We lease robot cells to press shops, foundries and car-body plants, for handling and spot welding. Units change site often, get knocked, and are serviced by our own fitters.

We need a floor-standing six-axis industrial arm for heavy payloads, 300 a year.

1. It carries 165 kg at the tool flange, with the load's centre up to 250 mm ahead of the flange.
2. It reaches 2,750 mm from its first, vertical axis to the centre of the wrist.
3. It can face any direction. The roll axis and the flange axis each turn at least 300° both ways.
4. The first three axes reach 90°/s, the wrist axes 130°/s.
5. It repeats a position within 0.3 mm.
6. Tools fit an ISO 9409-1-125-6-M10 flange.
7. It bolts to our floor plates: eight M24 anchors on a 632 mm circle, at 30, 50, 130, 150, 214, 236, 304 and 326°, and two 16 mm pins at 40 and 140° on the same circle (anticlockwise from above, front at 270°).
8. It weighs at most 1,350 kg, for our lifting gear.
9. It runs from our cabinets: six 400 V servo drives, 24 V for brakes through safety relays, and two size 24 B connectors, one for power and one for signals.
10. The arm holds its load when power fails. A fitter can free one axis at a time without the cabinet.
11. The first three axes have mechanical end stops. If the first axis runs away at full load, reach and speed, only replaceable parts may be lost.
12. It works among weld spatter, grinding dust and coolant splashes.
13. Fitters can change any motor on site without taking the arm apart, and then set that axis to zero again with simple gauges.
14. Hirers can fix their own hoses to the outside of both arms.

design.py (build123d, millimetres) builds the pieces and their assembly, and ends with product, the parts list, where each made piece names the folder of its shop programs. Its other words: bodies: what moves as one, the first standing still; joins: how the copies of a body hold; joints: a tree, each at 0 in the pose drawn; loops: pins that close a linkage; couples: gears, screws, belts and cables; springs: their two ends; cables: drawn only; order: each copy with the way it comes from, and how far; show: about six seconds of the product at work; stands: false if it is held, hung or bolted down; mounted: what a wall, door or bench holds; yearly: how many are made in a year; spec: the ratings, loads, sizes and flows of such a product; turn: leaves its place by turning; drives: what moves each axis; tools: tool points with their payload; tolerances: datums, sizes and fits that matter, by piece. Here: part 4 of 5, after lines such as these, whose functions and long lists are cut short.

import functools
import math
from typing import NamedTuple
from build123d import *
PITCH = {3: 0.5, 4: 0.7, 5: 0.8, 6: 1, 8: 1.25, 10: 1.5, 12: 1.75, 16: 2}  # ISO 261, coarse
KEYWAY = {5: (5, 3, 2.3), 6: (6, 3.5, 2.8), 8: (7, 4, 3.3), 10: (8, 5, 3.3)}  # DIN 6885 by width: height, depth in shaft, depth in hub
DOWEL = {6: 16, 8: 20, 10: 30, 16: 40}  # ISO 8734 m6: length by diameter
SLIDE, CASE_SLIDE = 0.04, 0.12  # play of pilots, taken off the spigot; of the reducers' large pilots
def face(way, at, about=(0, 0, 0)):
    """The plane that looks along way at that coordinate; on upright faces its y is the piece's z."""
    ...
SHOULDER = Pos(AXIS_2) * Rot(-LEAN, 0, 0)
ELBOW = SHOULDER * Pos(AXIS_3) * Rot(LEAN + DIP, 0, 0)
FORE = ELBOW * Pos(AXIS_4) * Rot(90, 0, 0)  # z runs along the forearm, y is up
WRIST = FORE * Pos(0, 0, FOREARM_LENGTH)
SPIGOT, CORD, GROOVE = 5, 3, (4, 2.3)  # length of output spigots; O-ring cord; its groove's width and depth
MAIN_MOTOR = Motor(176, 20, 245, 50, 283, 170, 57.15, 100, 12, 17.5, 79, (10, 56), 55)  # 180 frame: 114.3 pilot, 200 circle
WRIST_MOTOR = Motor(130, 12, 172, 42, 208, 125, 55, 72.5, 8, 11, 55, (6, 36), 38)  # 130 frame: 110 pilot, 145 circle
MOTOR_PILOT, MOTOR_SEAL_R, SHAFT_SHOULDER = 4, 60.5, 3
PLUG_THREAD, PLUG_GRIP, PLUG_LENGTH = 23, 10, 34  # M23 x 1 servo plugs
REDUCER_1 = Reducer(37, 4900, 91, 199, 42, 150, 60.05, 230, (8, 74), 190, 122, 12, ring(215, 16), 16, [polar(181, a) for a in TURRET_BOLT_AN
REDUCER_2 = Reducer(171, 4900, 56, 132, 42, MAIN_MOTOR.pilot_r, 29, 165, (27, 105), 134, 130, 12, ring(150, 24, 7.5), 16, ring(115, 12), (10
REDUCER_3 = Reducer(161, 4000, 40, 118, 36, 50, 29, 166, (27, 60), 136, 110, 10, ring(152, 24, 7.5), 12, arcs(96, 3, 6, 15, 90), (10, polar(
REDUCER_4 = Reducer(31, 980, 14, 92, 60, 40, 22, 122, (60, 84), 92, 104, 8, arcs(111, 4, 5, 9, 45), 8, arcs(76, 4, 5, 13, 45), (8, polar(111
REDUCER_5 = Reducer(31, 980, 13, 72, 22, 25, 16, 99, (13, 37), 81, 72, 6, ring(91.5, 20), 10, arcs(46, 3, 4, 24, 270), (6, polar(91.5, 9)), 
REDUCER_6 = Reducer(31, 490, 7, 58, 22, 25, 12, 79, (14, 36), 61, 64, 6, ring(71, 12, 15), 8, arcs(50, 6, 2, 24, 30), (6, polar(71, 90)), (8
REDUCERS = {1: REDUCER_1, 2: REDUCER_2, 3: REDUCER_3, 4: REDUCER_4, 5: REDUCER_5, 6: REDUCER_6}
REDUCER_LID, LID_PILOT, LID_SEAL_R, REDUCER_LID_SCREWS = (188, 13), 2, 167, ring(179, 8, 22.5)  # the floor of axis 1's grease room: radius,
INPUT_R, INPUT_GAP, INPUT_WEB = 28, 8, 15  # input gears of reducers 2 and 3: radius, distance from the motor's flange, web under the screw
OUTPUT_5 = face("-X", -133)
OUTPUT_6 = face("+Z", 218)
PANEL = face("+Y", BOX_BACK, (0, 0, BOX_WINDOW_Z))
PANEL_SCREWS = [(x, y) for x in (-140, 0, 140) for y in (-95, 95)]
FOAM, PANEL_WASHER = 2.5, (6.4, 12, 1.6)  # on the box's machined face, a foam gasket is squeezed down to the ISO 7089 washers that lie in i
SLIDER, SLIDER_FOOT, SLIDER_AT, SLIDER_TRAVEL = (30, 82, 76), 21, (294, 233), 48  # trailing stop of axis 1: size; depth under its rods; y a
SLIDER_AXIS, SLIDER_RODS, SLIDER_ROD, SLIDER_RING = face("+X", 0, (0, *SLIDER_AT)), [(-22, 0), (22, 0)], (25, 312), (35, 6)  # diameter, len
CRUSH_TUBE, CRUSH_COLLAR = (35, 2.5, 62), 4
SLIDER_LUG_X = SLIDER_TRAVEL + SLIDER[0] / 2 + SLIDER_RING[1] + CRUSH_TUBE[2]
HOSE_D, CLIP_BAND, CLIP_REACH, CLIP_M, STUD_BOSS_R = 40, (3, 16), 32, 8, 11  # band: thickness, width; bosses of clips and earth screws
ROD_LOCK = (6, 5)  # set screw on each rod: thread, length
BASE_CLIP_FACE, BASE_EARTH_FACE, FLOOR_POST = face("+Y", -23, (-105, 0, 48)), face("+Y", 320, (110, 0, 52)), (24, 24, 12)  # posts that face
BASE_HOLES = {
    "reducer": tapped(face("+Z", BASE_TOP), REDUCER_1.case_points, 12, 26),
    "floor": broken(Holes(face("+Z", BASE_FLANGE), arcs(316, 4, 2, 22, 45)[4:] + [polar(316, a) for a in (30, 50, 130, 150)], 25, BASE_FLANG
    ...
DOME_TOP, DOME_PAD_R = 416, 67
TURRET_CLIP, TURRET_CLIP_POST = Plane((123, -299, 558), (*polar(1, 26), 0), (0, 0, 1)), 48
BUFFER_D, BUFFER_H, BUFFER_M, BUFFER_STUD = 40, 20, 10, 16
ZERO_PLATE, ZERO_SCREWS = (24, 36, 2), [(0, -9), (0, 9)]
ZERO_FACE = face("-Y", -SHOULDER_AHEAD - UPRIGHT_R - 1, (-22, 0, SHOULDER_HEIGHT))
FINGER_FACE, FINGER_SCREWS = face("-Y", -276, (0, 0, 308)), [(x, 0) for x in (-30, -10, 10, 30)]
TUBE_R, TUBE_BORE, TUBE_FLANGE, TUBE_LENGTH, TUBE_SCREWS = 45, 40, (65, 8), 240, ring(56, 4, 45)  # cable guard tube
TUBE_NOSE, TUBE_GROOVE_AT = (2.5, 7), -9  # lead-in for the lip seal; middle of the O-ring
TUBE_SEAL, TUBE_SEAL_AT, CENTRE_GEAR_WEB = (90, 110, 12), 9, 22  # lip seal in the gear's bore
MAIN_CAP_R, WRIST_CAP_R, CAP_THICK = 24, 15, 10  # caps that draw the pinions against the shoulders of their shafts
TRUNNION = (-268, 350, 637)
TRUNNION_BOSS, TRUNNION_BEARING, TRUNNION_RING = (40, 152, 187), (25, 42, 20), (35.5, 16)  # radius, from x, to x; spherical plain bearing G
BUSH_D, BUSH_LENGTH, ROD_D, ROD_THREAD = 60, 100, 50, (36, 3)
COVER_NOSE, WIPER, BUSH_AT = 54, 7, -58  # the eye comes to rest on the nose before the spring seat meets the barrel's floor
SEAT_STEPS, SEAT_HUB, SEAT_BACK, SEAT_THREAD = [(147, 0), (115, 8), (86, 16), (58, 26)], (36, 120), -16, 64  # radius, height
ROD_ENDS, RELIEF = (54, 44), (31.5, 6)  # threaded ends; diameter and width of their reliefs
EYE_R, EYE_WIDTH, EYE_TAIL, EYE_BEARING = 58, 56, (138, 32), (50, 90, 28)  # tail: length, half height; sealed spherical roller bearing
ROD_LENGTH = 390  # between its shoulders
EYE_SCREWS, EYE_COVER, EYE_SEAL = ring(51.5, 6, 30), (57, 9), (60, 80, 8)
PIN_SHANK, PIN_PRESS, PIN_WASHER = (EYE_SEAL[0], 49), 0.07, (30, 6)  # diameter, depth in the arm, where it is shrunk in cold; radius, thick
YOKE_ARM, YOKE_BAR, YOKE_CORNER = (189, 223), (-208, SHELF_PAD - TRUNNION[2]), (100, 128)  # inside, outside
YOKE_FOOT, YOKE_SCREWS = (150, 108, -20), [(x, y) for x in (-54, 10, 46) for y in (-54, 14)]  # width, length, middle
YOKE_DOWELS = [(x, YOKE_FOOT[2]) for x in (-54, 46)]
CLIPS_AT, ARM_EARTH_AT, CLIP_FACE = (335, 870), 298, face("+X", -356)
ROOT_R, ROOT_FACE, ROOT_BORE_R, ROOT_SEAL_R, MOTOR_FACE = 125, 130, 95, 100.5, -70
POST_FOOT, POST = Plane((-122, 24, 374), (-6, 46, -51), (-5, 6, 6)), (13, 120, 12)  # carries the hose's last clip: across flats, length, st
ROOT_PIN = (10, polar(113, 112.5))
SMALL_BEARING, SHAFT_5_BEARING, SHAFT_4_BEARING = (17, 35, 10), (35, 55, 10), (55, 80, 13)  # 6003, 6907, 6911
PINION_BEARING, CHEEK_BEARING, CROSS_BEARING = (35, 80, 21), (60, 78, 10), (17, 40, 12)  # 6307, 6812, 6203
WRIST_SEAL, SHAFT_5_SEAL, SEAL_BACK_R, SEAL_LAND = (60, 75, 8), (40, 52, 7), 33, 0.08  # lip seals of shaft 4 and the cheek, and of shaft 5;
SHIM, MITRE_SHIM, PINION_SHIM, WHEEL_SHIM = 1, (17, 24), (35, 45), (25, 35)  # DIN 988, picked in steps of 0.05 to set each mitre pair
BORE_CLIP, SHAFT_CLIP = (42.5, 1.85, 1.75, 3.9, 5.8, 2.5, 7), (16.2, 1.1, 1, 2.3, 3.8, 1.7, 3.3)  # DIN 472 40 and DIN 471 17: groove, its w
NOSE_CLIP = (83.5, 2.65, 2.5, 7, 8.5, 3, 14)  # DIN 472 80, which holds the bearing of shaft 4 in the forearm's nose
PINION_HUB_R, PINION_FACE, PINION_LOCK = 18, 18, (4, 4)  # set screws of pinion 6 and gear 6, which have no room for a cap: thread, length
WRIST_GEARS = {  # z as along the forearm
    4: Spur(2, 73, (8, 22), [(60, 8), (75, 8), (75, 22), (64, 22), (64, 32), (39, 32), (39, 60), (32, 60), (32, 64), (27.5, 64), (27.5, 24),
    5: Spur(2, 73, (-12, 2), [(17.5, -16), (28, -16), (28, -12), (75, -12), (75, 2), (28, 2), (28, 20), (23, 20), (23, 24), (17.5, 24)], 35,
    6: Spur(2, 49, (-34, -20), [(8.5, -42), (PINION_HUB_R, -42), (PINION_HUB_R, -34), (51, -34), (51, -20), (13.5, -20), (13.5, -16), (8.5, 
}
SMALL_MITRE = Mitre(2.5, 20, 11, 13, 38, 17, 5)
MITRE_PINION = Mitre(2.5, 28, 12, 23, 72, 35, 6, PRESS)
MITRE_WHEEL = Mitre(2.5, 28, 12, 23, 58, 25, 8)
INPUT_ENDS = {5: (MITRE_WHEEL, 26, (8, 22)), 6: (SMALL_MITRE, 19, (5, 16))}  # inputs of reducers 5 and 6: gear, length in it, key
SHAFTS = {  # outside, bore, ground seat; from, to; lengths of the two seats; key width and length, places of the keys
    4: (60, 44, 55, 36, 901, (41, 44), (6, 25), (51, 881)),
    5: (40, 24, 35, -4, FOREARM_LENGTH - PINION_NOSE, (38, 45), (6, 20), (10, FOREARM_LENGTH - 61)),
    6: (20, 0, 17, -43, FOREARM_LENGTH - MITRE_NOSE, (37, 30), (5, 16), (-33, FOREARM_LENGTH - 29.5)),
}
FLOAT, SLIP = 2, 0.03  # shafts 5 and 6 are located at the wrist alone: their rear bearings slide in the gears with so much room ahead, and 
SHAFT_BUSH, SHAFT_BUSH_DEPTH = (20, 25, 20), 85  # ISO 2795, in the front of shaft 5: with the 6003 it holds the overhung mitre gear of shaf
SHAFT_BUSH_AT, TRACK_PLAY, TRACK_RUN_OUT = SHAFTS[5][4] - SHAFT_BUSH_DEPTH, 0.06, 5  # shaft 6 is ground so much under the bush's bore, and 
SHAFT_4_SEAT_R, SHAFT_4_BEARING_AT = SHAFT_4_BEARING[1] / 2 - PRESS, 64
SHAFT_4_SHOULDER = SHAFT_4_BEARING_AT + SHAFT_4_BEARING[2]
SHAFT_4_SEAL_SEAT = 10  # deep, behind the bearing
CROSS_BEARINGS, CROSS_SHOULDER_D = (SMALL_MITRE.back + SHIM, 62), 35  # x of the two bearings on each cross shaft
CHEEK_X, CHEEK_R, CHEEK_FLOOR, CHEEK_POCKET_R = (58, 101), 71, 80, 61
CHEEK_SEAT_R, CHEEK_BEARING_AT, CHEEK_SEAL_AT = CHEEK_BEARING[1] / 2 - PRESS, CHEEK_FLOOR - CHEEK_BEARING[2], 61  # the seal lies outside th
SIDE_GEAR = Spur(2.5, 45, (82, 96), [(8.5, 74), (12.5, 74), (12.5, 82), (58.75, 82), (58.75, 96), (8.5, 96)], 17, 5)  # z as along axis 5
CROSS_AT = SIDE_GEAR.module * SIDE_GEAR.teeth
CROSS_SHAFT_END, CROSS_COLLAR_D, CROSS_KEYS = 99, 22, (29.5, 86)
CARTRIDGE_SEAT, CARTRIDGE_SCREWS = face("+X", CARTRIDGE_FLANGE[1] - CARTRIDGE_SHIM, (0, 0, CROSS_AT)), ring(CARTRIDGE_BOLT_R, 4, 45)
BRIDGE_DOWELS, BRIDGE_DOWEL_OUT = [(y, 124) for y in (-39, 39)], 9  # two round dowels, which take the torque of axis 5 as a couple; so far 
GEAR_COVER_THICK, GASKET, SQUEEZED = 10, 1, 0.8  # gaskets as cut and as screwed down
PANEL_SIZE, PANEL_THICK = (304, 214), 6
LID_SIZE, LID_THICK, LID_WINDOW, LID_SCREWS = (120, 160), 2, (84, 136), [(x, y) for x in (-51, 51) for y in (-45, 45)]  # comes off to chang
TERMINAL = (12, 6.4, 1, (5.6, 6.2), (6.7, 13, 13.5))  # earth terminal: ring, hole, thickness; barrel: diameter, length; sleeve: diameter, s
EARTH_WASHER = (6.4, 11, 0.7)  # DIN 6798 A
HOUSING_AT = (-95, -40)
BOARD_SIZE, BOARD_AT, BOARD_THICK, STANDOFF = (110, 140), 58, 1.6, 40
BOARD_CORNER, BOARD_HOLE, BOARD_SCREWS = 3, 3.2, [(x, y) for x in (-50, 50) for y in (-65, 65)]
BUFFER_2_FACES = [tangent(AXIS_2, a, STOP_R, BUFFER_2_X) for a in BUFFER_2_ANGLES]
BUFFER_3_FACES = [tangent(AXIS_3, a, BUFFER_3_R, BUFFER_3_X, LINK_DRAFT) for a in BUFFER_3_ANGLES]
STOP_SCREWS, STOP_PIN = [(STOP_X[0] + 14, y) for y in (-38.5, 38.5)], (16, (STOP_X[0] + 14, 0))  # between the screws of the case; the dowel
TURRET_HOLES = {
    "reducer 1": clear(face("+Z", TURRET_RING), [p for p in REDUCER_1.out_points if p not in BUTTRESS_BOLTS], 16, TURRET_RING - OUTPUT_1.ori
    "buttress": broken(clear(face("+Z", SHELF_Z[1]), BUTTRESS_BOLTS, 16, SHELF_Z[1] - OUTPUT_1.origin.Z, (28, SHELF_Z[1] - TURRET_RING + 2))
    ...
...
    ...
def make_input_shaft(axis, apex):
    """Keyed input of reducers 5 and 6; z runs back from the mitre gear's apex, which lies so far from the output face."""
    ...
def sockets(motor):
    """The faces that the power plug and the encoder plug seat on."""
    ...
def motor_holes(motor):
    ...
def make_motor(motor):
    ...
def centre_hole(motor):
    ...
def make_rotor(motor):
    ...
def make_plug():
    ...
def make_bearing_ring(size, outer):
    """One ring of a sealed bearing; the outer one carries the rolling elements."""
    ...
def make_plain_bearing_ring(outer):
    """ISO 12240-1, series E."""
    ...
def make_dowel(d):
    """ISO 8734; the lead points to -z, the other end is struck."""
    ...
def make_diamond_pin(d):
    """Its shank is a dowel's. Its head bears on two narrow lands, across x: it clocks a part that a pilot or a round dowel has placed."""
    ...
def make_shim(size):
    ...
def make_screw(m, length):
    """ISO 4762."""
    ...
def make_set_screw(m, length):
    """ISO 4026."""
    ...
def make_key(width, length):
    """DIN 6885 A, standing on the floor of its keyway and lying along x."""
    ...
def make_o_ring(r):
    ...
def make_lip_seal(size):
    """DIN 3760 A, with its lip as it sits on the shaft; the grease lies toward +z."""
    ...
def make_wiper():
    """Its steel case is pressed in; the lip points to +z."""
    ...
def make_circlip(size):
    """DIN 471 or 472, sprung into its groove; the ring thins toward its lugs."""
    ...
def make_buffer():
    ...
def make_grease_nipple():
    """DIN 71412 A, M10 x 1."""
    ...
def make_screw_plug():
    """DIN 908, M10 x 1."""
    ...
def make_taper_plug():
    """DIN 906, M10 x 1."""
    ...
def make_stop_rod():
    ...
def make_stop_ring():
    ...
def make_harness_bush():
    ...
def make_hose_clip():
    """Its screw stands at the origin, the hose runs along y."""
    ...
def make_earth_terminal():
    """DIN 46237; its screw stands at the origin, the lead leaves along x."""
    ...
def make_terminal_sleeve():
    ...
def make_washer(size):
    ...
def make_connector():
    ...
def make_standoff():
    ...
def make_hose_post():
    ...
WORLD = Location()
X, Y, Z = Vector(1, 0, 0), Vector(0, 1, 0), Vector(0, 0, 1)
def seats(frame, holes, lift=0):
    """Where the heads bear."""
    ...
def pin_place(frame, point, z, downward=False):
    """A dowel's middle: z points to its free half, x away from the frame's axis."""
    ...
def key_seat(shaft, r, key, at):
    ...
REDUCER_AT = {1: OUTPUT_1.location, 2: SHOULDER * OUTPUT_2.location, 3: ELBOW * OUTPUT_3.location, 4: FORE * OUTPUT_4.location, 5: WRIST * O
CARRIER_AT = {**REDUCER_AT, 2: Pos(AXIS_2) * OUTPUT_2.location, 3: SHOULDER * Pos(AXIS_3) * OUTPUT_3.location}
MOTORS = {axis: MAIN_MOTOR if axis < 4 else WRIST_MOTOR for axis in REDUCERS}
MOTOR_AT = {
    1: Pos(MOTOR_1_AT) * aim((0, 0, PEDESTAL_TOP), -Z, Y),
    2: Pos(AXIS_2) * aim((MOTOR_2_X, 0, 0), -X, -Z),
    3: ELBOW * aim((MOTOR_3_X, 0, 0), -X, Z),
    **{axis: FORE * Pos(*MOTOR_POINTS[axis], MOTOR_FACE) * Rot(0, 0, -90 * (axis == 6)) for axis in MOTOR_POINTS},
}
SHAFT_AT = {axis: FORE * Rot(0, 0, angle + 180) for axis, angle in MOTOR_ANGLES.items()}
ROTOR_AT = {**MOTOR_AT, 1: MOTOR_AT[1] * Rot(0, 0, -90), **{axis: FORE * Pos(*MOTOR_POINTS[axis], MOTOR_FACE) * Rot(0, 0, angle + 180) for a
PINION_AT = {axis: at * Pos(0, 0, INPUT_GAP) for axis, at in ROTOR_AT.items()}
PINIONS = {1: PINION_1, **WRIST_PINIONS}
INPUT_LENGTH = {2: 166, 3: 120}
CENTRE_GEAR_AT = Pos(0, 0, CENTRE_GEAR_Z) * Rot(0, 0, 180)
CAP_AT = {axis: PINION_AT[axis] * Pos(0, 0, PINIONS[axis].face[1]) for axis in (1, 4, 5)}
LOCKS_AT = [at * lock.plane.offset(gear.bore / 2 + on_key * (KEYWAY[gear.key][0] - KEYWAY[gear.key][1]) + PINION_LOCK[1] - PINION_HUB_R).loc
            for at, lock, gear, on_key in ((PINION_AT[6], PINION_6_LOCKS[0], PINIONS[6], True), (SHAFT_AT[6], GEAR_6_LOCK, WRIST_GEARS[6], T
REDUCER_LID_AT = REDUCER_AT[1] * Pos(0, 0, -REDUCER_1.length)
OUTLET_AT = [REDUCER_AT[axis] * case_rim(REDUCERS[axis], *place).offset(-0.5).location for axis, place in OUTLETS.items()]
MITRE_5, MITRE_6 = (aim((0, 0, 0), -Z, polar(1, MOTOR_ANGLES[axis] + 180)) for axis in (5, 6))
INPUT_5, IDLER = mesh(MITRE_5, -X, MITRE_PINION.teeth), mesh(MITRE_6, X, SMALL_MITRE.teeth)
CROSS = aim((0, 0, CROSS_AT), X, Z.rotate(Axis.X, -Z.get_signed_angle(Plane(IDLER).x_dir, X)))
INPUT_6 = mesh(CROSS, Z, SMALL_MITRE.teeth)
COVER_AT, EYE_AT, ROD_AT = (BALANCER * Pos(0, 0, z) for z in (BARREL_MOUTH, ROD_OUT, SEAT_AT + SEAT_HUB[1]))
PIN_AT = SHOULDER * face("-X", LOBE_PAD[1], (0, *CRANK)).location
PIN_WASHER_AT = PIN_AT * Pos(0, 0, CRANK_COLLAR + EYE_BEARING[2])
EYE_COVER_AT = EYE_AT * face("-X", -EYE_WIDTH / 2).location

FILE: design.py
TRUNNION_AT = [Pos(TRUNNION) * face(way, side * YOKE_ARM[1]).location for way, side in (("+X", 1), ("-X", -1))]
FLANGE_AT, CARTRIDGE_AT = WRIST * OUTPUT_6.location, WRIST * face("+X", 0, (0, 0, CROSS_AT)).location
STOP_ENDS = [face(way, side * SLIDER_LUG_X, (0, *SLIDER_AT)).location * Pos(point) for way, side in (("-X", 1), ("+X", -1)) for point in SLIDER_RODS]  # where the rods leave the lugs
PANEL_AT = PANEL.offset(PANEL_WASHER[2]).location
BOARD_PLACE = PANEL_AT * Pos(BOARD_AT, 0, -STANDOFF - BOARD_THICK)
LID_SEAT = PANEL_AT * Pos(BOARD_AT, 0, PANEL_THICK)

CLIP_AT = [SHOULDER * CLIP_FACE.location * Pos(0, z) for z in CLIPS_AT] + [BASE_CLIP_FACE.location * Rot(0, 0, 90), TURRET_CLIP.location, ELBOW * POST_FOOT.offset(POST[1]).location]
EARTH_AT = [BASE_EARTH_FACE.location, SHOULDER * CLIP_FACE.location * Pos(0, ARM_EARTH_AT) * Rot(0, 0, -90)]
GREASE = [seats(frame, holes) for frame, holes in ((WORLD, TURRET_HOLES["grease"]), (SHOULDER, ARM_HOLES["grease"]), (ELBOW, ELBOW_HOLES["grease 3"]), (ELBOW, ELBOW_HOLES["grease 4"]), (WRIST, GEAR_COVER_HOLES["grease"]))]
WRIST_PLUG_AT = [at for holes in (*WRIST_PORTS.values(), *BEND_PORTS.values()) for at in seats(WRIST, holes, -0.5)]

# Class 12.9. Set screws, screws that turn with a gear, the crank pin's screw and both threads of the balancer's rod are set with thread lock;
# screws and plugs in holes that go through get thread sealant.
SCREWS = {  # thread, length, places
    "Base screw": (12, 55, seats(REDUCER_AT[1], case_holes(REDUCER_1))),
    "Turret screw": (16, 65, seats(WORLD, TURRET_HOLES["reducer 1"]) + seats(WORLD, TURRET_HOLES["buttress"])),
    "Centre gear screw": (8, 30, seats(CENTRE_GEAR_AT, CENTRE_GEAR_HOLES["screws"])),
    "Tube screw": (6, 16, seats(Pos(0, 0, DOME_TOP), TUBE_HOLES["screws"])),
    "Turret stop screw": (12, 60, seats(FINGER_FACE.location, FINGER_HOLES["screws"])),
    "Zero plate screw": (6, 10, seats(WORLD, TURRET_HOLES["zero plate"], ZERO_PLATE[2])),
    "Clip screw with thread lock": (CLIP_M, 12, [at * Pos(0, 0, CLIP_BAND[0]) for at in CLIP_AT]),
    "Earth screw": (6, 10, [at * Pos(0, 0, TERMINAL[2] + EARTH_WASHER[2]) for at in EARTH_AT]),
    "Input gear screw": (8, 30, [PINION_AT[axis] * Pos(0, 0, MAIN_MOTOR.shaft - INPUT_GAP + INPUT_WEB) for axis in (2, 3)]),
    **{f"Pinion {axis} screw": (8, length, [CAP_AT[axis] * Pos(0, 0, CAP_THICK)]) for axis, length in ((1, 55), (4, 65), (5, 45))},
    "Reducer lid screw": (6, 25, [REDUCER_LID_AT * Pos(*point, -REDUCER_LID[1]) * Rot(180, 0, 0) for point in REDUCER_LID_SCREWS]),
    "Yoke screw": (16, 50, seats(WORLD, TURRET_HOLES["yoke"])),
    "Upright screw": (16, 50, seats(WORLD, TURRET_HOLES["reducer 2"])),
    "Shoulder screw": (12, 100, seats(REDUCER_AT[2], case_holes(REDUCER_2))),
    "Shoulder stop screw": (12, 55, seats(SHOULDER, STOP_HOLES["screws"])),
    "Arm head screw": (12, 45, seats(SHOULDER, ARM_HOLES["reducer 3"])),
    "Elbow screw": (10, 50, seats(REDUCER_AT[3], case_holes(REDUCER_3))),
    "Main motor screw": (12, 35, [at for axis in (1, 2, 3) for at in seats(MOTOR_AT[axis], motor_holes(MAIN_MOTOR))]),
    "Wrist motor screw": (8, 25, [at for axis in (4, 5, 6) for at in seats(MOTOR_AT[axis], motor_holes(WRIST_MOTOR))]),
    "Forearm screw": (10, 35, seats(FORE, FOREARM_HOLES["root"])),
    "Reducer 4 screw": (8, 35, seats(REDUCER_AT[4], case_holes(REDUCER_4))),
    "Wrist screw": (8, 25, seats(WRIST, WRIST_BODY_HOLES["reducer 4"])),
    "Reducer 5 screw": (6, 35, seats(REDUCER_AT[5], case_holes(REDUCER_5))),
    "Side plate screw": (10, 20, seats(WRIST, SIDE_PLATE_HOLES["reducer 5"])),
    "Bridge screw": (10, 25, seats(WRIST, SIDE_PLATE_HOLES["bridge"])),
    "Cartridge screw": (4, 12, seats(CARTRIDGE_AT, CARTRIDGE_HOLES["screws"])),
    "Gear cover screw": (4, 16, seats(WRIST, GEAR_COVER_HOLES["screws"])),
    "Reducer 6 screw": (6, 35, seats(REDUCER_AT[6], case_holes(REDUCER_6))),
    "Flange screw": (8, 25, seats(FLANGE_AT, FLANGE_HOLES["reducer 6"])),
    "Barrel screw": (10, 25, seats(COVER_AT, BARREL_COVER_HOLES["screws"])),
    "Eye cover screw": (5, 12, seats(EYE_COVER_AT, EYE_COVER_HOLES["screws"])),
    "Trunnion screw with thread lock": (6, 12, [at for frame in TRUNNION_AT for at in seats(frame, TRUNNION_HOLES["screws"])]),
    "Crank pin screw": (12, 120, [PIN_WASHER_AT * Pos(0, 0, PIN_WASHER[1])]),
    "Panel screw": (6, 20, [PANEL_AT * Pos(*point, PANEL_THICK) for point in PANEL_SCREWS]),
    "Connector screw with thread sealant": (4, 10, seats(PANEL_AT, PANEL_HOLES["housings"], 4)),
    "Board screw": (3, 6, [BOARD_PLACE * Pos(point) * Rot(0, 180, 0) for point in BOARD_SCREWS]),
    "Lid screw with thread sealant": (4, 8, [LID_SEAT * Pos(*point, SQUEEZED + LID_THICK) for point in LID_SCREWS]),
}
PAINTED_OVER = ("Base screw", "Zero plate screw", "Turret stop screw", "Shoulder screw", "Shoulder stop screw", "Arm head screw", "Elbow screw", "Forearm screw", "Reducer 4 screw", "Wrist screw", "Reducer 5 screw",
                "Side plate screw", "Bridge screw", "Gear cover screw", "Reducer 6 screw", "Eye cover screw", "Main motor screw")
O_RINGS = {  # radius of the groove, faces
    "Motor O-ring": (MOTOR_SEAL_R, list(MOTOR_AT.values())),
    **{f"Case {axis} O-ring": (unit.pilot_r + 3.5, [REDUCER_AT[axis] * face("-Z", -unit.flange[1]).location]) for axis, unit in REDUCERS.items()},
    **{f"Output {axis} O-ring": (REDUCERS[axis].spigot_r + 6, [CARRIER_AT[axis]]) for axis in (1, 2, 4)},
    "Tube O-ring": (TUBE_R - 1, [Pos(0, 0, DOME_TOP + TUBE_GROOVE_AT + GROOVE[1] / 2)]),
    "Forearm O-ring": (ROOT_SEAL_R, [FORE * Pos(0, 0, ROOT_FACE)]),
    "Reducer lid O-ring": (LID_SEAL_R, [REDUCER_LID_AT * Rot(180, 0, 0)]),
}
BEARINGS = {  # name as sold, size, places
    "Shaft 4 bearing": ("ball bearing 6911-2RS C3", SHAFT_4_BEARING, [FORE * Pos(0, 0, SHAFT_4_BEARING_AT)]),
    "Shaft 5 bearing": ("ball bearing 6907-2RS C3", SHAFT_5_BEARING, [FORE * Pos(0, 0, SHAFTS[4][3] - FLOAT - SHAFT_5_BEARING[2])]),
    "Pinion bearing": ("ball bearing 6307-2RS", PINION_BEARING, [WRIST * MITRE_5 * Pos(0, 0, MITRE_PINION.back + SHIM)]),
    "Cheek bearing": ("thin ball bearing 6812-2RS C3", CHEEK_BEARING, [WRIST * face("+X", CHEEK_BEARING_AT).location]),
    "Small bearing": ("ball bearing 6003-2RS C3", SMALL_BEARING, [FORE * Pos(0, 0, SHAFTS[5][3] - FLOAT - SMALL_BEARING[2]), FORE * Pos(0, 0, SHAFTS[5][4])]),
    "Cross bearing": ("ball bearing 6203-2RS C3", CROSS_BEARING, [WRIST * shaft * Pos(0, 0, x) for shaft in (IDLER, CROSS) for x in CROSS_BEARINGS]),
    "Trunnion bearing": ("maintenance-free spherical plain bearing GE25-UK-2RS", TRUNNION_BEARING, [at * Pos(0, 0, TRUNNION_BOSS[2] - YOKE_ARM[1] - TRUNNION_BEARING[2]) for at in TRUNNION_AT]),
    "Eye bearing": ("sealed spherical roller bearing BS2-2210", EYE_BEARING, [PIN_AT * Pos(0, 0, CRANK_COLLAR)]),
}
KEYS = {  # size, places
    **{f"Shaft {axis} key": (key, [key_seat(SHAFT_AT[axis], ground / 2, key, at) for at in places]) for axis, (_, _, ground, *_, key, places) in SHAFTS.items()},
    **{f"Input {axis} key": (key, [key_seat(WRIST * at, mitre.bore / 2, key, mitre.back - length / 2)]) for (axis, (mitre, length, key)), at in zip(INPUT_ENDS.items(), (INPUT_5, INPUT_6))},
    "Cross shaft key": (SHAFTS[6][6], [key_seat(WRIST * shaft, CROSS_BEARING[0] / 2, SHAFTS[6][6], at) for shaft in (IDLER, CROSS) for at in CROSS_KEYS]),
}
YOKE_FOOT_AT, BRIDGE_PINS_AT = Pos(TRUNNION) * Pos(0, YOKE_FOOT[2]), seats(WRIST, BEND_HOLES["bridge dowels"], BRIDGE_DOWEL_OUT - DOWEL[10] / 2)
ROUND_DOWELS = ("Yoke dowel", "Bridge dowel", "Stop dowel")  # all others have diamond heads
DOWELS = {  # diameter, the copy that they are pressed in, places of their middles
    **{f"Case {axis} dowel": (unit.case_pin[0], host, [pin_place(REDUCER_AT[axis], unit.case_pin[1], -unit.flange[1], "Reducer" in host)])
       for (axis, unit), host in zip(REDUCERS.items(), ("Base", "Lower arm", "Elbow housing", "Reducer 4 case", "Wrist body", "Bend housing"))},
    **{f"Output {axis} dowel": (unit.out_pin[0], host, [pin_place(CARRIER_AT[axis], unit.out_pin[1], 0, True)])
       for (axis, unit), host in zip(REDUCERS.items(), ("Turret", "Turret", "Lower arm", "Wrist body", "Side plate", "Tool flange"))},
    "Forearm dowel": (ROOT_PIN[0], "Elbow housing", [pin_place(FORE, ROOT_PIN[1], ROOT_FACE)]),
    **{f"Yoke {kind}": (10, "Yoke", [pin_place(YOKE_FOOT_AT, (x, 0), YOKE_BAR[1], True)]) for kind, (x, _) in zip(("dowel", "diamond pin"), YOKE_DOWELS)},
    "Bridge dowel": (10, "Bend housing", BRIDGE_PINS_AT),
    "Stop dowel": (STOP_PIN[0], "Reducer 2 case", [SHOULDER * Pos(*STOP_PIN[1], REDUCER_2.case_r)]),
}
SHAFT_CLIP_AT = [WRIST * at * Pos(0, 0, SIDE_GEAR.face[1]) for at in (IDLER, CROSS)]
WRIST_SEAL_AT = [FORE * face("-Z", SHAFT_4_SHOULDER + SHAFT_4_SEAL_SEAT).location, WRIST * face("+X", CHEEK_SEAL_AT).location]
TUBE_SEAL_PLACES = [CENTRE_GEAR_AT * Pos(0, 0, TUBE_SEAL_AT), REDUCER_LID_AT * Pos(0, 0, LID_PILOT - TUBE_SEAL[2])]


def screws(name):
    m, length, places = SCREWS[name]
    return [(at, make_screw(m, length)) for at in places]


def o_rings(name):
    r, faces = O_RINGS[name]
    return [(at * Pos(0, 0, -GROOVE[1] / 2), make_o_ring(r)) for at in faces]


def races(name, outer):
    _, size, places = BEARINGS[name]
    return [(at, make_plain_bearing_ring(outer) if size is TRUNNION_BEARING else make_bearing_ring(size, outer)) for at in places]


def keys(name):
    size, places = KEYS[name]
    return [(at, make_key(*size)) for at in places]


def dowels(name):
    d, _, places = DOWELS[name]
    return [(at * Pos(0, 0, -DOWEL[d] / 2), make_dowel(d) if name in ROUND_DOWELS else make_diamond_pin(d)) for at in places]


if __name__ == "__main__":
    trunnion_pin, cross_shaft, side_gear, buffer, plug = make_trunnion_pin(), make_cross_shaft(), make_spur(SIDE_GEAR, *SIDE_GEAR_HOLES), make_buffer(), make_plug()
    assembly = Compound(children=[
        WORLD * make_base(),  # Base-1
        WORLD * make_turret(),  # Turret-1
        SHOULDER * make_lower_arm(),  # Lower arm-1
        ELBOW * make_elbow_housing(),  # Elbow housing-1
        FORE * make_forearm(),  # Forearm-1
        WRIST * make_wrist_body(),  # Wrist body-1
        WRIST * make_bend_housing(),  # Bend housing-1
        WRIST * make_side_plate(),  # Side plate-1
        WRIST * make_gear_cover(),  # Gear cover-1
        WRIST * face("+X", CHEEK_X[1]).location * make_cover_gasket(),  # Cover gasket-1
        FLANGE_AT * make_tool_flange(),  # Tool flange-1
        Pos(0, 0, DOME_TOP) * make_guard_tube(),  # Guard tube-1
        REDUCER_LID_AT * make_reducer_lid(),  # Reducer lid-1
        FINGER_FACE.location * make_turret_stop(),  # Turret stop-1
        SHOULDER * make_shoulder_stop(),  # Shoulder stop-1
        *[plane.location * buffer for plane in BUFFER_2_FACES],  # Shoulder buffer
        *[SHOULDER * plane.location * buffer for plane in BUFFER_3_FACES],  # Elbow buffer
        ZERO_FACE.location * make_zero_plate(),  # Zero plate-1
        Pos(0, SLIDER_AT[0], SLIDER_AT[1]) * make_trailing_stop(),  # Trailing stop-1
        *[SLIDER_AXIS.location * Pos(*point, -SLIDER_ROD[1] / 2) * make_stop_rod() for point in SLIDER_RODS],  # Stop rod

        *[Pos(*point, SLIDER_AT[1] + SLIDER_ROD[0] / 2 + ROD_LOCK[1]) * make_set_screw(*ROD_LOCK) for point in BASE_HOLES["stop rod lock"].points],  # Stop rod screw
        *[at * make_crush_tube() for at in STOP_ENDS],  # Crush tube
        *[at * Pos(0, 0, CRUSH_TUBE[2]) * make_stop_ring() for at in STOP_ENDS],  # Stop ring
        *[inlet * make_grease_nipple() for inlet, _ in GREASE],  # Grease nipple
        *[drain * make_screw_plug() for _, drain in GREASE],  # Grease plug
        *[at * make_taper_plug() for at in WRIST_PLUG_AT],  # Wrist plug
        *[at * make_taper_plug() for at in OUTLET_AT],  # Outlet plug
        Pos(0, 0, DOME_TOP + TUBE_FLANGE[1]) * make_harness_bush(),  # Harness bush-1
        *[at * make_hose_clip() for at in CLIP_AT],  # Hose clip
        ELBOW * POST_FOOT.location * make_hose_post(),  # Hose post-1
        *[at * make_earth_terminal() for at in EARTH_AT],  # Earth terminal
        *[at * make_terminal_sleeve() for at in EARTH_AT],  # Terminal sleeve
        *[at * Pos(0, 0, TERMINAL[2]) * make_washer(EARTH_WASHER) for at in EARTH_AT],  # Earth washer
        # connector box
        PANEL.offset((PANEL_WASHER[2] - FOAM) / 2).location * make_panel_gasket(),  # Panel gasket-1
        *[PANEL.location * Pos(point) * make_washer(PANEL_WASHER) for point in PANEL_SCREWS],  # Panel washer
        PANEL_AT * make_panel(),  # Connector panel-1
        PANEL_AT * Pos(HOUSING_AT[0], 0, PANEL_THICK) * make_connector(),  # Power connector-1
        PANEL_AT * Pos(HOUSING_AT[1], 0, PANEL_THICK) * make_connector(),  # Signal connector-1
        LID_SEAT * make_lid_gasket(),  # Lid gasket-1
        LID_SEAT * Pos(0, 0, SQUEEZED) * make_board_lid(),  # Board lid-1
        *[PANEL_AT * Pos(BOARD_AT + x, y) * Rot(0, 180, 0) * make_standoff() for x, y in BOARD_SCREWS],  # Standoff
        BOARD_PLACE * make_board(),  # Board-1
        # reducers and motors
        REDUCER_AT[1] * make_reducer_case(1),  # Reducer 1 case-1
        REDUCER_AT[2] * make_reducer_case(2),  # Reducer 2 case-1
        REDUCER_AT[3] * make_reducer_case(3),  # Reducer 3 case-1
        REDUCER_AT[4] * make_reducer_case(4),  # Reducer 4 case-1
        REDUCER_AT[5] * make_reducer_case(5),  # Reducer 5 case-1
        REDUCER_AT[6] * make_reducer_case(6),  # Reducer 6 case-1
        CARRIER_AT[1] * make_reducer_output(REDUCER_1),  # Reducer 1 carrier-1
        CARRIER_AT[2] * make_reducer_output(REDUCER_2),  # Reducer 2 carrier-1
        CARRIER_AT[3] * make_reducer_output(REDUCER_3),  # Reducer 3 carrier-1
        CARRIER_AT[4] * make_reducer_output(REDUCER_4),  # Reducer 4 carrier-1
        CARRIER_AT[5] * make_reducer_output(REDUCER_5),  # Reducer 5 carrier-1
        CARRIER_AT[6] * make_reducer_output(REDUCER_6),  # Reducer 6 carrier-1
        REDUCER_AT[1] * make_sun_1(),  # Reducer 1 input-1
        PINION_AT[2] * make_input_gear(INPUT_LENGTH[2]),  # Reducer 2 input-1
        PINION_AT[3] * make_input_gear(INPUT_LENGTH[3]),  # Reducer 3 input-1
        SHAFT_AT[4] * make_sun_4(),  # Reducer 4 input-1
        WRIST * INPUT_5 * make_input_shaft(5, -OUTPUT_5.origin.X),  # Reducer 5 input-1
        WRIST * INPUT_6 * make_input_shaft(6, OUTPUT_6.origin.Z - CROSS_AT),  # Reducer 6 input-1
        *[MOTOR_AT[axis] * make_motor(MAIN_MOTOR) for axis in (1, 2, 3)],  # Main motor
        *[ROTOR_AT[axis] * make_rotor(MAIN_MOTOR) for axis in (1, 2, 3)],  # Main rotor
        *[MOTOR_AT[axis] * make_motor(WRIST_MOTOR) for axis in (4, 5, 6)],  # Wrist motor
        *[ROTOR_AT[axis] * make_rotor(WRIST_MOTOR) for axis in (4, 5, 6)],  # Wrist rotor
        *[at * sockets(MOTORS[axis])[0].location * plug for axis, at in MOTOR_AT.items()],  # Power plug
        *[at * sockets(MOTORS[axis])[1].location * plug for axis, at in MOTOR_AT.items()],  # Encoder plug
        # gears and shafts
        CENTRE_GEAR_AT * make_centre_gear(),  # Centre gear-1
        *[at * make_lip_seal(TUBE_SEAL) for at in TUBE_SEAL_PLACES],  # Tube seal
        *[at * make_lip_seal(WRIST_SEAL) for at in WRIST_SEAL_AT],  # Wrist seal
        CARRIER_AT[4] * Pos(0, 0, SPIGOT - SHAFT_5_SEAL[2]) * make_lip_seal(SHAFT_5_SEAL),  # Shaft 5 seal-1
        PINION_AT[1] * make_spur(PINIONS[1]),  # Pinion 1-1
        PINION_AT[4] * make_spur(PINIONS[4]),  # Pinion 4-1
        PINION_AT[5] * make_spur(PINIONS[5]),  # Pinion 5-1
        PINION_AT[6] * make_spur(PINIONS[6], *PINION_6_LOCKS),  # Pinion 6-1
        CAP_AT[1] * make_main_pinion_cap(),  # Main pinion cap-1
        *[CAP_AT[axis] * make_wrist_pinion_cap() for axis in (4, 5)],  # Wrist pinion cap
        *[at * make_set_screw(*PINION_LOCK) for at in LOCKS_AT],  # Wrist set screw
        SHAFT_AT[4] * make_spur(WRIST_GEARS[4], *GEAR_HOLES[4]),  # Gear 4-1
        SHAFT_AT[5] * make_spur(WRIST_GEARS[5], *GEAR_HOLES[5]),  # Gear 5-1
        SHAFT_AT[6] * make_spur(WRIST_GEARS[6], *GEAR_HOLES[6]),  # Gear 6-1
        SHAFT_AT[4] * make_wrist_shaft(4),  # Shaft 4-1
        SHAFT_AT[5] * make_wrist_shaft(5),  # Shaft 5-1
        SHAFT_AT[6] * make_wrist_shaft(6),  # Shaft 6-1
        SHAFT_AT[5] * Pos(0, 0, SHAFT_BUSH_AT) * make_shaft_bush(),  # Shaft bush-1
        WRIST * MITRE_5 * make_mitre_gear(MITRE_PINION),  # Mitre pinion-1
        WRIST * INPUT_5 * make_mitre_gear(MITRE_WHEEL),  # Mitre wheel-1
        *[WRIST * at * make_mitre_gear(SMALL_MITRE) for at in (MITRE_6, IDLER, CROSS, INPUT_6)],  # Small mitre gear
        *[WRIST * at * cross_shaft for at in (IDLER, CROSS)],  # Cross shaft
        *[WRIST * at * side_gear for at in (IDLER, CROSS)],  # Side gear
        *[WRIST * at * Pos(0, 0, CROSS_BEARINGS[1] + CROSS_BEARING[2]) * make_circlip(BORE_CLIP) for at in (IDLER, CROSS)],  # Circlip
        *[at * make_circlip(SHAFT_CLIP) for at in SHAFT_CLIP_AT],  # Shaft circlip
        FORE * face("-Z", SHAFT_4_BEARING_AT).location * make_circlip(NOSE_CLIP),  # Forearm circlip-1
        *[WRIST * at * Pos(0, 0, SMALL_MITRE.back) * make_shim(MITRE_SHIM) for at in (MITRE_6, IDLER, CROSS, INPUT_6)],  # Mitre shim
        WRIST * INPUT_5 * Pos(0, 0, MITRE_WHEEL.back) * make_shim(WHEEL_SHIM),  # Wheel shim-1
        WRIST * MITRE_5 * Pos(0, 0, MITRE_PINION.back) * make_shim(PINION_SHIM),  # Pinion shim-1
        WRIST * make_bearing_spacer(),  # Bearing spacer-1
        CARTRIDGE_AT * make_cartridge(),  # Cartridge-1
        WRIST * CARTRIDGE_SEAT.location * make_cartridge_shim(),  # Cartridge shim-1
        # balancer
        Pos(TRUNNION) * make_yoke(),  # Yoke-1
        *[at * trunnion_pin for at in TRUNNION_AT],  # Trunnion pin
        BALANCER * make_barrel(),  # Barrel-1
        COVER_AT * make_barrel_cover(),  # Barrel cover-1
        COVER_AT * Pos(0, 0, BUSH_AT) * make_rod_bush(),  # Rod bush-1
        COVER_AT * Pos(0, 0, COVER_NOSE - WIPER) * make_wiper(),  # Rod wiper-1
        BALANCER * Pos(0, 0, SEAT_AT) * make_spring_seat(),  # Spring seat-1
        BALANCER * Pos(0, 0, SEAT_AT + SEAT_STEPS[0][1]) * make_spring(0),  # Outer spring-1
        BALANCER * Pos(0, 0, SEAT_AT + SEAT_STEPS[1][1]) * make_spring(1),  # Middle spring-1
        BALANCER * Pos(0, 0, SEAT_AT + SEAT_STEPS[2][1]) * make_spring(2),  # Inner spring-1
        ROD_AT * make_balancer_rod(),  # Balancer rod-1
        EYE_AT * make_rod_eye(),  # Rod eye-1
        EYE_AT * face("-X", EYE_WIDTH / 2).location * make_lip_seal(EYE_SEAL),  # Eye seal-1
        EYE_COVER_AT * make_eye_cover(),  # Eye cover-1
        PIN_AT * make_crank_pin(),  # Crank pin-1
        PIN_WASHER_AT * make_pin_washer(),  # Pin washer-1
        # bearings, keys, seals, dowels and screws
        *[at * race for at, race in races("Shaft 4 bearing", True)],  # Shaft 4 bearing outer
        *[at * race for at, race in races("Shaft 4 bearing", False)],  # Shaft 4 bearing inner
        *[at * race for at, race in races("Shaft 5 bearing", True)],  # Shaft 5 bearing outer
        *[at * race for at, race in races("Shaft 5 bearing", False)],  # Shaft 5 bearing inner
        *[at * race for at, race in races("Pinion bearing", True)],  # Pinion bearing outer
        *[at * race for at, race in races("Pinion bearing", False)],  # Pinion bearing inner
        *[at * race for at, race in races("Cheek bearing", True)],  # Cheek bearing outer
        *[at * race for at, race in races("Cheek bearing", False)],  # Cheek bearing inner
        *[at * race for at, race in races("Small bearing", True)],  # Small bearing outer
        *[at * race for at, race in races("Small bearing", False)],  # Small bearing inner
        *[at * race for at, race in races("Cross bearing", True)],  # Cross bearing outer
        *[at * race for at, race in races("Cross bearing", False)],  # Cross bearing inner
        *[at * race for at, race in races("Trunnion bearing", True)],  # Trunnion bearing outer
        *[at * race for at, race in races("Trunnion bearing", False)],  # Trunnion bearing inner
        *[at * race for at, race in races("Eye bearing", True)],  # Eye bearing outer
        *[at * race for at, race in races("Eye bearing", False)],  # Eye bearing inner
        *[at * key for at, key in keys("Shaft 4 key")],  # Shaft 4 key
        *[at * key for at, key in keys("Shaft 5 key")],  # Shaft 5 key
        *[at * key for at, key in keys("Shaft 6 key")],  # Shaft 6 key
        *[at * key for at, key in keys("Cross shaft key")],  # Cross shaft key
        *[at * key for at, key in keys("Input 5 key")],  # Input 5 key
        *[at * key for at, key in keys("Input 6 key")],  # Input 6 key
        *[at * seal for at, seal in o_rings("Motor O-ring")],  # Motor O-ring
        *[at * seal for at, seal in o_rings("Case 1 O-ring")],  # Case 1 O-ring
        *[at * seal for at, seal in o_rings("Case 2 O-ring")],  # Case 2 O-ring
        *[at * seal for at, seal in o_rings("Case 3 O-ring")],  # Case 3 O-ring
        *[at * seal for at, seal in o_rings("Case 4 O-ring")],  # Case 4 O-ring
        *[at * seal for at, seal in o_rings("Case 5 O-ring")],  # Case 5 O-ring
        *[at * seal for at, seal in o_rings("Case 6 O-ring")],  # Case 6 O-ring
        *[at * seal for at, seal in o_rings("Output 1 O-ring")],  # Output 1 O-ring
        *[at * seal for at, seal in o_rings("Output 2 O-ring")],  # Output 2 O-ring
        *[at * seal for at, seal in o_rings("Output 4 O-ring")],  # Output 4 O-ring
        *[at * seal for at, seal in o_rings("Tube O-ring")],  # Tube O-ring
        *[at * seal for at, seal in o_rings("Forearm O-ring")],  # Forearm O-ring
        *[at * seal for at, seal in o_rings("Reducer lid O-ring")],  # Reducer lid O-ring
        *[at * pin for at, pin in dowels("Case 1 dowel")],  # Case 1 dowel
        *[at * pin for at, pin in dowels("Case 2 dowel")],  # Case 2 dowel
        *[at * pin for at, pin in dowels("Case 3 dowel")],  # Case 3 dowel
        *[at * pin for at, pin in dowels("Case 4 dowel")],  # Case 4 dowel
        *[at * pin for at, pin in dowels("Case 5 dowel")],  # Case 5 dowel
        *[at * pin for at, pin in dowels("Case 6 dowel")],  # Case 6 dowel
        *[at * pin for at, pin in dowels("Output 1 dowel")],  # Output 1 dowel
        *[at * pin for at, pin in dowels("Output 2 dowel")],  # Output 2 dowel
        *[at * pin for at, pin in dowels("Output 3 dowel")],  # Output 3 dowel
        *[at * pin for at, pin in dowels("Output 4 dowel")],  # Output 4 dowel
        *[at * pin for at, pin in dowels("Output 5 dowel")],  # Output 5 dowel
        *[at * pin for at, pin in dowels("Output 6 dowel")],  # Output 6 dowel
        *[at * pin for at, pin in dowels("Forearm dowel")],  # Forearm dowel
        *[at * pin for at, pin in dowels("Yoke dowel")],  # Yoke dowel
        *[at * pin for at, pin in dowels("Yoke diamond pin")],  # Yoke diamond pin
        *[at * pin for at, pin in dowels("Bridge dowel")],  # Bridge dowel
        *[at * pin for at, pin in dowels("Stop dowel")],  # Stop dowel
        *[at * screw for at, screw in screws("Base screw")],  # Base screw
        *[at * screw for at, screw in screws("Turret screw")],  # Turret screw
        *[at * screw for at, screw in screws("Centre gear screw")],  # Centre gear screw
        *[at * screw for at, screw in screws("Tube screw")],  # Tube screw
        *[at * screw for at, screw in screws("Turret stop screw")],  # Turret stop screw
        *[at * screw for at, screw in screws("Zero plate screw")],  # Zero plate screw
        *[at * screw for at, screw in screws("Clip screw with thread lock")],  # Clip screw with thread lock
        *[at * screw for at, screw in screws("Earth screw")],  # Earth screw
        *[at * screw for at, screw in screws("Input gear screw")],  # Input gear screw
        *[at * screw for at, screw in screws("Pinion 1 screw")],  # Pinion 1 screw
        *[at * screw for at, screw in screws("Pinion 4 screw")],  # Pinion 4 screw
        *[at * screw for at, screw in screws("Pinion 5 screw")],  # Pinion 5 screw
        *[at * screw for at, screw in screws("Reducer lid screw")],  # Reducer lid screw
        *[at * screw for at, screw in screws("Yoke screw")],  # Yoke screw
        *[at * screw for at, screw in screws("Upright screw")],  # Upright screw
        *[at * screw for at, screw in screws("Shoulder screw")],  # Shoulder screw
        *[at * screw for at, screw in screws("Shoulder stop screw")],  # Shoulder stop screw
        *[at * screw for at, screw in screws("Arm head screw")],  # Arm head screw
        *[at * screw for at, screw in screws("Elbow screw")],  # Elbow screw
        *[at * screw for at, screw in screws("Main motor screw")],  # Main motor screw
        *[at * screw for at, screw in screws("Wrist motor screw")],  # Wrist motor screw
        *[at * screw for at, screw in screws("Forearm screw")],  # Forearm screw
        *[at * screw for at, screw in screws("Reducer 4 screw")],  # Reducer 4 screw
        *[at * screw for at, screw in screws("Wrist screw")],  # Wrist screw
        *[at * screw for at, screw in screws("Reducer 5 screw")],  # Reducer 5 screw
        *[at * screw for at, screw in screws("Side plate screw")],  # Side plate screw
        *[at * screw for at, screw in screws("Bridge screw")],  # Bridge screw
        *[at * screw for at, screw in screws("Cartridge screw")],  # Cartridge screw
        *[at * screw for at, screw in screws("Gear cover screw")],  # Gear cover screw
        *[at * screw for at, screw in screws("Reducer 6 screw")],  # Reducer 6 screw
        *[at * screw for at, screw in screws("Flange screw")],  # Flange screw
        *[at * screw for at, screw in screws("Barrel screw")],  # Barrel screw
        *[at * screw for at, screw in screws("Eye cover screw")],  # Eye cover screw
        *[at * screw for at, screw in screws("Trunnion screw with thread lock")],  # Trunnion screw with thread lock
        *[at * screw for at, screw in screws("Crank pin screw")],  # Crank pin screw
        *[at * screw for at, screw in screws("Panel screw")],  # Panel screw
        *[at * screw for at, screw in screws("Connector screw with thread sealant")],  # Connector screw with thread sealant
        *[at * screw for at, screw in screws("Board screw")],  # Board screw
        *[at * screw for at, screw in screws("Lid screw with thread sealant")],  # Lid screw with thread sealant
    ])


# ---------------------------------------------------------------- product
def copies(name, first=1, last=None):
    """The copies of a piece, all of them if it is in one of the tables."""
    table = next((t for t in (SCREWS, O_RINGS, KEYS, DOWELS) if name in t), None)
    return [f"{name}-{k}" for k in range(first, (last or (len(table[name][-1]) if table else first)) + 1)]


def every(*names):
    return [copy for name in names for copy in ([name] if name[-1].isdigit() and "-" in name[-3:] else copies(name))]


def spot(frame, point=(0, 0, 0)):
    return [round(v, 3) for v in (frame * Pos(point)).position]


def way(frame, vector=Z):
    return [round(v, 6) for v in (frame * Pos(vector)).position - frame.position]


def threads(*patterns):
    return [{"male": False, "d": h.d, "pitch": h.pitch, "from": spot(h.plane.location, point), "to": spot(h.plane.location, (*point, -h.depth))} for h in patterns if h.pitch for point in h.points]


def stud(d, pitch, z0, z1, frame=WORLD, male=True):
    return {"male": male, "d": d, "pitch": pitch, "from": spot(frame, (0, 0, z0)), "to": spot(frame, (0, 0, z1))}


YELLOW, BLACK, IRON, GEAR_STEEL = "#eb9c14 paint", "#262626 paint", "ductile iron", "case-hardening steel 16MnCr5"


def made(name, material, finish, holes=(), more=()):
    planned = threads(*holes) + list(more)
    return {name: {"folder": name.lower().replace(" ", "_"), "material": material, "finish": finish, **({"threads": planned} if planned else {})}}


def reducer_pieces(axis):
    unit = REDUCERS[axis]
    sold = {"bought": f"{'hollow ' * (axis in (1, 4))}two-stage cycloidal reducer with main bearings and {'lip seals at both ends, filled with grease' if axis == 4 else 'lip seal'}, {unit.rated} N m, ratio {unit.ratio}, {2 * unit.case_r} mm", "material": "steel"}
    return {f"Reducer {axis} case": {**sold, "finish": YELLOW, "grams": 400 * unit.kg, "threads": threads(*case_extras(axis))},
            f"Reducer {axis} carrier": {**sold, "finish": YELLOW, "grams": 570 * unit.kg, "threads": threads(output_holes(unit))},
            f"Reducer {axis} input": {**sold, "finish": "steel", "threads": threads(sun_threads()) * (axis == 1)}}


def motor_pieces(kind, motor, rating, kg):
    sold = {"bought": f"AC servo motor 400 V, {motor.side} mm flange, {rating}, with 17-bit multi-turn absolute encoder and PTC thermal protector", "material": "steel"}
    return {f"{kind} motor": {**sold, "finish": BLACK, "grams": 720 * kg, "threads": [stud(PLUG_THREAD, 1, 0, PLUG_GRIP, plane.location) for plane in sockets(motor)]},
            f"{kind} rotor": {**sold, "finish": "steel", "grams": 280 * kg, "threads": threads(centre_hole(motor))}}


def mitre_piece(gear):
    return {"bought": f"hardened mitre gear, module {gear.module}, {gear.teeth} teeth, lapped, bore ground to {gear.bore - gear.tight:g}, with keyway", "material": "steel", "finish": "blackened steel"}


PIECES = {
    **made("Base", IRON, BLACK, BASE_HOLES.values()),
    **made("Turret", IRON, YELLOW, TURRET_HOLES.values()),
    **made("Lower arm", IRON, YELLOW, ARM_HOLES.values()),
    **made("Elbow housing", IRON, YELLOW, ELBOW_HOLES.values()),
    **made("Forearm", IRON, YELLOW, FOREARM_HOLES.values()),
    **made("Wrist body", IRON, YELLOW, [*WRIST_BODY_HOLES.values(), *WRIST_PORTS.values()]),
    **made("Bend housing", IRON, YELLOW, [*BEND_HOLES.values(), *BEND_PORTS.values()]),
    **made("Side plate", "steel C45", YELLOW),
    **made("Gear cover", "aluminium 6061-T6", YELLOW, GEAR_COVER_HOLES.values()),
    **made("Cover gasket", "rubber NBR", "black rubber"),
    **made("Tool flange", "steel C45", "blackened steel", FLANGE_HOLES.values()),
    **made("Guard tube", "aluminium 6061-T6", "aluminium"),
    **made("Reducer lid", "aluminium 6061-T6", "aluminium"),
    **made("Turret stop", "steel C45", YELLOW),
    **made("Shoulder stop", "steel C45", YELLOW),
    **made("Trailing stop", "steel C45", "blackened steel"),
    **made("Crush tube", "mild steel S235", "blackened steel"),
    **made("Zero plate", "mild steel S235", YELLOW),
    **made("Panel gasket", "foam", "black rubber"),
    **made("Connector panel", "mild steel S235", BLACK, PANEL_HOLES.values()),
    **made("Board", "FR4", "green"),
    **made("Centre gear", GEAR_STEEL, "steel"),
    **{k: v for axis in PINIONS for k, v in made(f"Pinion {axis}", GEAR_STEEL, "steel", PINION_6_LOCKS * (axis == 6)).items()},
    **made("Main pinion cap", "steel C45", "blackened steel"),
    **made("Wrist pinion cap", "steel C45", "blackened steel"),
    **{k: v for axis in SHAFTS for k, v in (made(f"Gear {axis}", GEAR_STEEL, "steel", GEAR_HOLES[axis]) | made(f"Shaft {axis}", "steel C45", "steel")).items()},

    **made("Side gear", GEAR_STEEL, "steel", SIDE_GEAR_HOLES),
    **made("Cartridge", "steel C45", "steel"),
    **made("Cartridge shim", "mild steel S235", "steel"),
    **made("Cross shaft", "steel C45", "steel"),
    **made("Bearing spacer", "mild steel S235", "steel"),
    **made("Yoke", IRON, BLACK, YOKE_HOLES.values()),
    **made("Trunnion pin", "alloy steel 42CrMo4", "blackened steel"),
    **made("Barrel", IRON, YELLOW, BARREL_HOLES.values()),
    **made("Barrel cover", IRON, YELLOW),
    **made("Spring seat", IRON, "steel", more=[stud(*ROD_THREAD, SEAT_HUB[1], SEAT_HUB[1] - SEAT_THREAD, male=False)]),
    **{k: v for name in ("Outer", "Middle", "Inner") for k, v in made(f"{name} spring", "spring steel", "blackened steel").items()},
    **made("Balancer rod", "steel C45", "chrome", more=[stud(*ROD_THREAD, -RELIEF[1], -ROD_ENDS[0]), stud(*ROD_THREAD, ROD_LENGTH + RELIEF[1], ROD_LENGTH + ROD_ENDS[1])]),
    **made("Rod eye", IRON, YELLOW, [*EYE_HOLES.values(), eye_thread()]),
    **made("Eye cover", "steel C45", YELLOW),
    **made("Crank pin", "alloy steel 42CrMo4", "steel"),
    **made("Pin washer", "steel C45", "steel"),
    **made("Board lid", "mild steel S235", BLACK),
    **made("Lid gasket", "rubber NBR", "black rubber"),
    **{k: v for axis in REDUCERS for k, v in reducer_pieces(axis).items()},
    **motor_pieces("Main", MAIN_MOTOR, "5.5 kW at 1500 rpm, 35 N m rated, 88 N m peak, 3000 rpm at most, 24 V spring brake 72 N m", 25),
    **motor_pieces("Wrist", WRIST_MOTOR, "2.5 kW at 2000 rpm, 11.9 N m rated, 32 N m peak, 3000 rpm at most, 24 V spring brake 16 N m", 12),
    "Mitre pinion": mitre_piece(MITRE_PINION),
    "Mitre wheel": mitre_piece(MITRE_WHEEL),
    "Small mitre gear": mitre_piece(SMALL_MITRE),
    **{name: {"bought": sold, "material": "zinc", "finish": BLACK, "grams": 90, "threads": [stud(PLUG_THREAD, 1, 0, PLUG_GRIP, male=False)]}
       for name, sold in (("Power plug", "keyed M23 servo power plug with cable clamp, 6 poles, 630 V 30 A"), ("Encoder plug", "keyed M23 signal plug with cable clamp, 12 poles"))},
    **{name: {"bought": f"keyed heavy-duty connector, bulkhead housing 24 B with gasket and {insert}", "material": "aluminium", "finish": "grey paint", "grams": 320}
       for name, insert in (("Power connector", "six 3-pole modules and earth, 690 V 40 A"), ("Signal connector", "108-pole insert, 250 V 10 A"))},
    "Standoff": {"bought": f"brass board pillar M3, {STANDOFF} high, with stud", "material": "brass", "finish": "brass", "threads": [stud(3, 0.5, 0, -6), stud(3, 0.5, STANDOFF, STANDOFF - 6, male=False)]},
    **{name: {"bought": f"polyurethane stop buffer {BUFFER_D} x {BUFFER_H} with M{BUFFER_M} stud", "material": "rubber", "finish": YELLOW, "grams": 60, "threads": [stud(BUFFER_M, PITCH[BUFFER_M], 0, -BUFFER_STUD)]} for name in ("Shoulder buffer", "Elbow buffer")},
    "Grease nipple": {"bought": "straight cone grease nipple, M10 x 1", "material": "steel", "finish": "zinc steel", "threads": [stud(10, 1, 0, -5.5)]},
    "Grease plug": {"bought": "screw plug DIN908 M10x1, steel, hexagon socket 5", "material": "steel", "finish": "zinc steel", "threads": [stud(10, 1, 0, -8)]},
    **{name: {"bought": "taper screw plug DIN906 M10x1, steel, hexagon socket 5", "material": "steel", "finish": YELLOW, "threads": [stud(10, 1, 0, -8)]} for name in ("Wrist plug", "Outlet plug")},
    "Rod bush": {"bought": f"self-lubricating bronze bush with graphite plugs, {ROD_D} x {BUSH_D} x {BUSH_LENGTH}", "material": "bronze", "finish": "bronze"},
    "Shaft bush": {"bought": "oil-filled sintered bronze bush {} x {} x {}, ISO 2795".format(*SHAFT_BUSH), "material": "sintered bronze", "finish": "bronze"},
    "Rod wiper": {"bought": f"rod wiper in a steel case, {ROD_D} x {BUSH_D} x {WIPER}, nbr", "material": "rubber NBR", "finish": "black rubber"},
    "Stop rod": {"bought": "hardened and ground linear shaft {} h6 x {}, chromed".format(*SLIDER_ROD), "material": "hardened shaft steel", "finish": "chrome"},
    "Stop rod screw": {"bought": "ISO4026 M{}x{}".format(*ROD_LOCK)},
    "Stop ring": {"bought": "polyurethane buffer ring {} x {} x {}".format(SLIDER_ROD[0], *SLIDER_RING), "material": "rubber", "finish": "black rubber"},
    "Harness bush": {"bought": f"slit rubber cable bush {2 * TUBE_BORE} x {HOSE_D}", "material": "rubber NBR", "finish": "black rubber"},
    "Hose clip": {"bought": f"lined steel hose clip {HOSE_D} mm with a long foot, M{CLIP_M}", "material": "steel", "finish": "blackened steel"},
    "Hose post": {"bought": f"steel hexagon spacer M{CLIP_M} x {POST[1]}, {POST[0]} across flats, with stud", "material": "steel", "finish": "blackened steel",
                  "threads": [stud(CLIP_M, PITCH[CLIP_M], 0, -POST[2]), stud(CLIP_M, PITCH[CLIP_M], POST[1], POST[1] - POST[2], male=False)]},
    "Earth terminal": {"bought": "crimp ring terminal M6, yellow, 4-6 mm2", "material": "copper, tinned", "finish": "tin"},
    "Terminal sleeve": {"bought": "crimp ring terminal M6, yellow, 4-6 mm2", "material": "pvc", "finish": "yellow plastic"},
    "Panel washer": {"bought": "ISO7089 M6"},
    "Earth washer": {"bought": "serrated lock washer DIN 6798 A, {} x {} x {}".format(*EARTH_WASHER), "material": "spring steel", "finish": "zinc steel"},
    **{name: {"bought": "{} x {t}, groove {} x {}".format(sold, *size[:2], t=size[2]), "material": "spring steel", "finish": "blackened steel", "flexible": True}
       for name, sold, size in (("Circlip", f"bore circlip DIN 472 {CROSS_BEARING[1]}", BORE_CLIP), ("Shaft circlip", f"shaft circlip DIN 471 {CROSS_BEARING[0]}", SHAFT_CLIP),
                                ("Forearm circlip", f"bore circlip DIN 472 {SHAFT_4_BEARING[1]}", NOSE_CLIP))},
    **{name: {"bought": "shim ring {} x {} x {}, steel, DIN 988".format(*size, SHIM), "material": "steel", "finish": "steel"} for name, size in (("Mitre shim", MITRE_SHIM), ("Pinion shim", PINION_SHIM), ("Wheel shim", WHEEL_SHIM))},
    **{name: {"bought": f"hardened dowel pin {d} m6 x {DOWEL[d]}, steel, ISO 8734" if name in ROUND_DOWELS else f"diamond locating pin, shank {d} m6, head {d - SLIDE:g}, {DOWEL[d]} long, hardened steel",
              "material": "hardened steel, 60 HRC", "finish": "ground steel"} for name, (d, *_) in DOWELS.items()},
    **{name: {"bought": "rotary shaft seal {} x {} x {}, type A, nbr".format(*size), "material": "rubber NBR", "finish": "black rubber"}
       for name, size in (("Eye seal", EYE_SEAL), ("Tube seal", TUBE_SEAL), ("Wrist seal", WRIST_SEAL), ("Shaft 5 seal", SHAFT_5_SEAL))},
    **{f"{name} {race}": {"bought": "{}, {} x {} x {}".format(sold, *size), "material": "bearing steel 100Cr6", "finish": "steel"} for name, (sold, size, _) in BEARINGS.items() for race in ("outer", "inner")},
    **{name: {"bought": f"parallel key DIN6885 A {w} x {KEYWAY[w][0]} x {length}, steel C45", "material": "steel C45", "finish": "steel"} for name, ((w, length), _) in KEYS.items()},
    **{name: {"bought": f"ORING {2 * r - CORD:g}x{CORD}"} for name, (r, _) in O_RINGS.items()},
    "Wrist set screw": {"bought": "ISO4026 M{}x{}".format(*PINION_LOCK)},
    **{name: {"bought": f"ISO4762 M{m}x{length}", "finish": YELLOW if name in PAINTED_OVER else "blackened steel"} for name, (m, length, _) in SCREWS.items()},
}


def motor_name(axis, part="motor"):
    return f"Main {part}-{axis}" if axis < 4 else f"Wrist {part}-{axis - 3}"


def motor_screws(axis):
    k = (axis - 1) % 3
    return copies("Main motor screw" if axis < 4 else "Wrist motor screw", 4 * k + 1, 4 * k + 4)


def motor_set(axis):
    return [motor_name(axis), f"Motor O-ring-{axis}", f"Power plug-{axis}", f"Encoder plug-{axis}", *motor_screws(axis)]


def rotor_fittings(axis):
    """The gear on a motor's shaft and what holds it, in the order of fitting."""
    if axis not in PINIONS:
        return [f"Reducer {axis} input-1", f"Input gear screw-{axis - 1}"]
    cap = "Main pinion cap-1" if axis == 1 else f"Wrist pinion cap-{axis - 3}"
    return [f"Pinion {axis}-1", *([cap, f"Pinion {axis} screw-1"] if axis in CAP_AT else ["Wrist set screw-1", "Wrist set screw-3"])]


def grease(k):
    return [f"Grease nipple-{k}", f"Grease plug-{k}"]


BODIES = {
    "base": ["Base-1"],
    "turret": every("Turret", "Reducer 1 carrier", "Output 1 O-ring", "Turret screw", "Guard tube", "Tube O-ring", "Tube screw", "Turret stop", "Turret stop screw", "Yoke", "Yoke screw", "Trunnion screw with thread lock",
                    "Reducer 2 carrier", "Output 2 O-ring", "Upright screw", "Zero plate", "Zero plate screw", "Harness bush", *grease(1),
                    "Output 1 dowel", "Output 2 dowel", "Yoke dowel", "Yoke diamond pin", "Hose clip-4", "Clip screw with thread lock-4")
    + [copy for name in ("Trunnion pin", "Trunnion bearing inner", "Shoulder buffer") for copy in copies(name, 1, 2)] + motor_set(1) + motor_set(2),
    "lower arm": every("Lower arm", "Reducer 2 case", "Case 2 O-ring", "Shoulder screw", "Shoulder stop", "Shoulder stop screw", "Crank pin", "Pin washer", "Crank pin screw", "Eye bearing inner",
                       "Reducer 3 carrier", "Arm head screw", "Elbow buffer-1", "Elbow buffer-2", "Hose clip-1", "Hose clip-2", "Earth terminal-2", "Terminal sleeve-2", "Earth washer-2", "Earth screw-2", *grease(2),
                       "Case 2 dowel", "Output 3 dowel", "Stop dowel", "Outlet plug-2") + copies("Clip screw with thread lock", 1, 2),
    "forearm": every("Elbow housing", "Reducer 3 case", "Case 3 O-ring", "Elbow screw", "Forearm", "Forearm O-ring", "Forearm screw", *grease(3), *grease(4), "Shaft 4 bearing outer", "Forearm circlip",
                     "Reducer 4 case", "Case 4 O-ring", "Reducer 4 screw", "Case 3 dowel", "Case 4 dowel", "Forearm dowel", "Outlet plug-3", "Wrist seal-1", "Hose post", "Hose clip-5", "Clip screw with thread lock-5")
    + [copy for axis in (3, 4, 5, 6) for copy in motor_set(axis)],
    "wrist": every("Wrist body", "Reducer 4 carrier", "Output 4 O-ring", "Wrist screw", "Bearing spacer", "Pinion bearing outer", "Reducer 5 case", "Case 5 O-ring", "Reducer 5 screw", "Cheek bearing inner",
                   "Cross bearing outer-1", "Cross bearing outer-2", "Circlip-1", "Wrist plug-1", "Wrist plug-2", "Output 4 dowel", "Case 5 dowel", "Shaft 5 seal"),
    "hand": every("Bend housing", "Side plate", "Reducer 5 carrier", "Side plate screw", "Bridge screw", "Cheek bearing outer", "Cover gasket", "Gear cover", "Gear cover screw", "Reducer 6 case", "Case 6 O-ring",
                  "Reducer 6 screw", "Cross bearing outer-3", "Cross bearing outer-4", "Circlip-2", "Cartridge", "Cartridge shim", "Cartridge screw",
                  "Wrist plug-3", "Wrist plug-4", *grease(5), "Output 5 dowel", "Bridge dowel", "Case 6 dowel", "Wrist seal-2"),
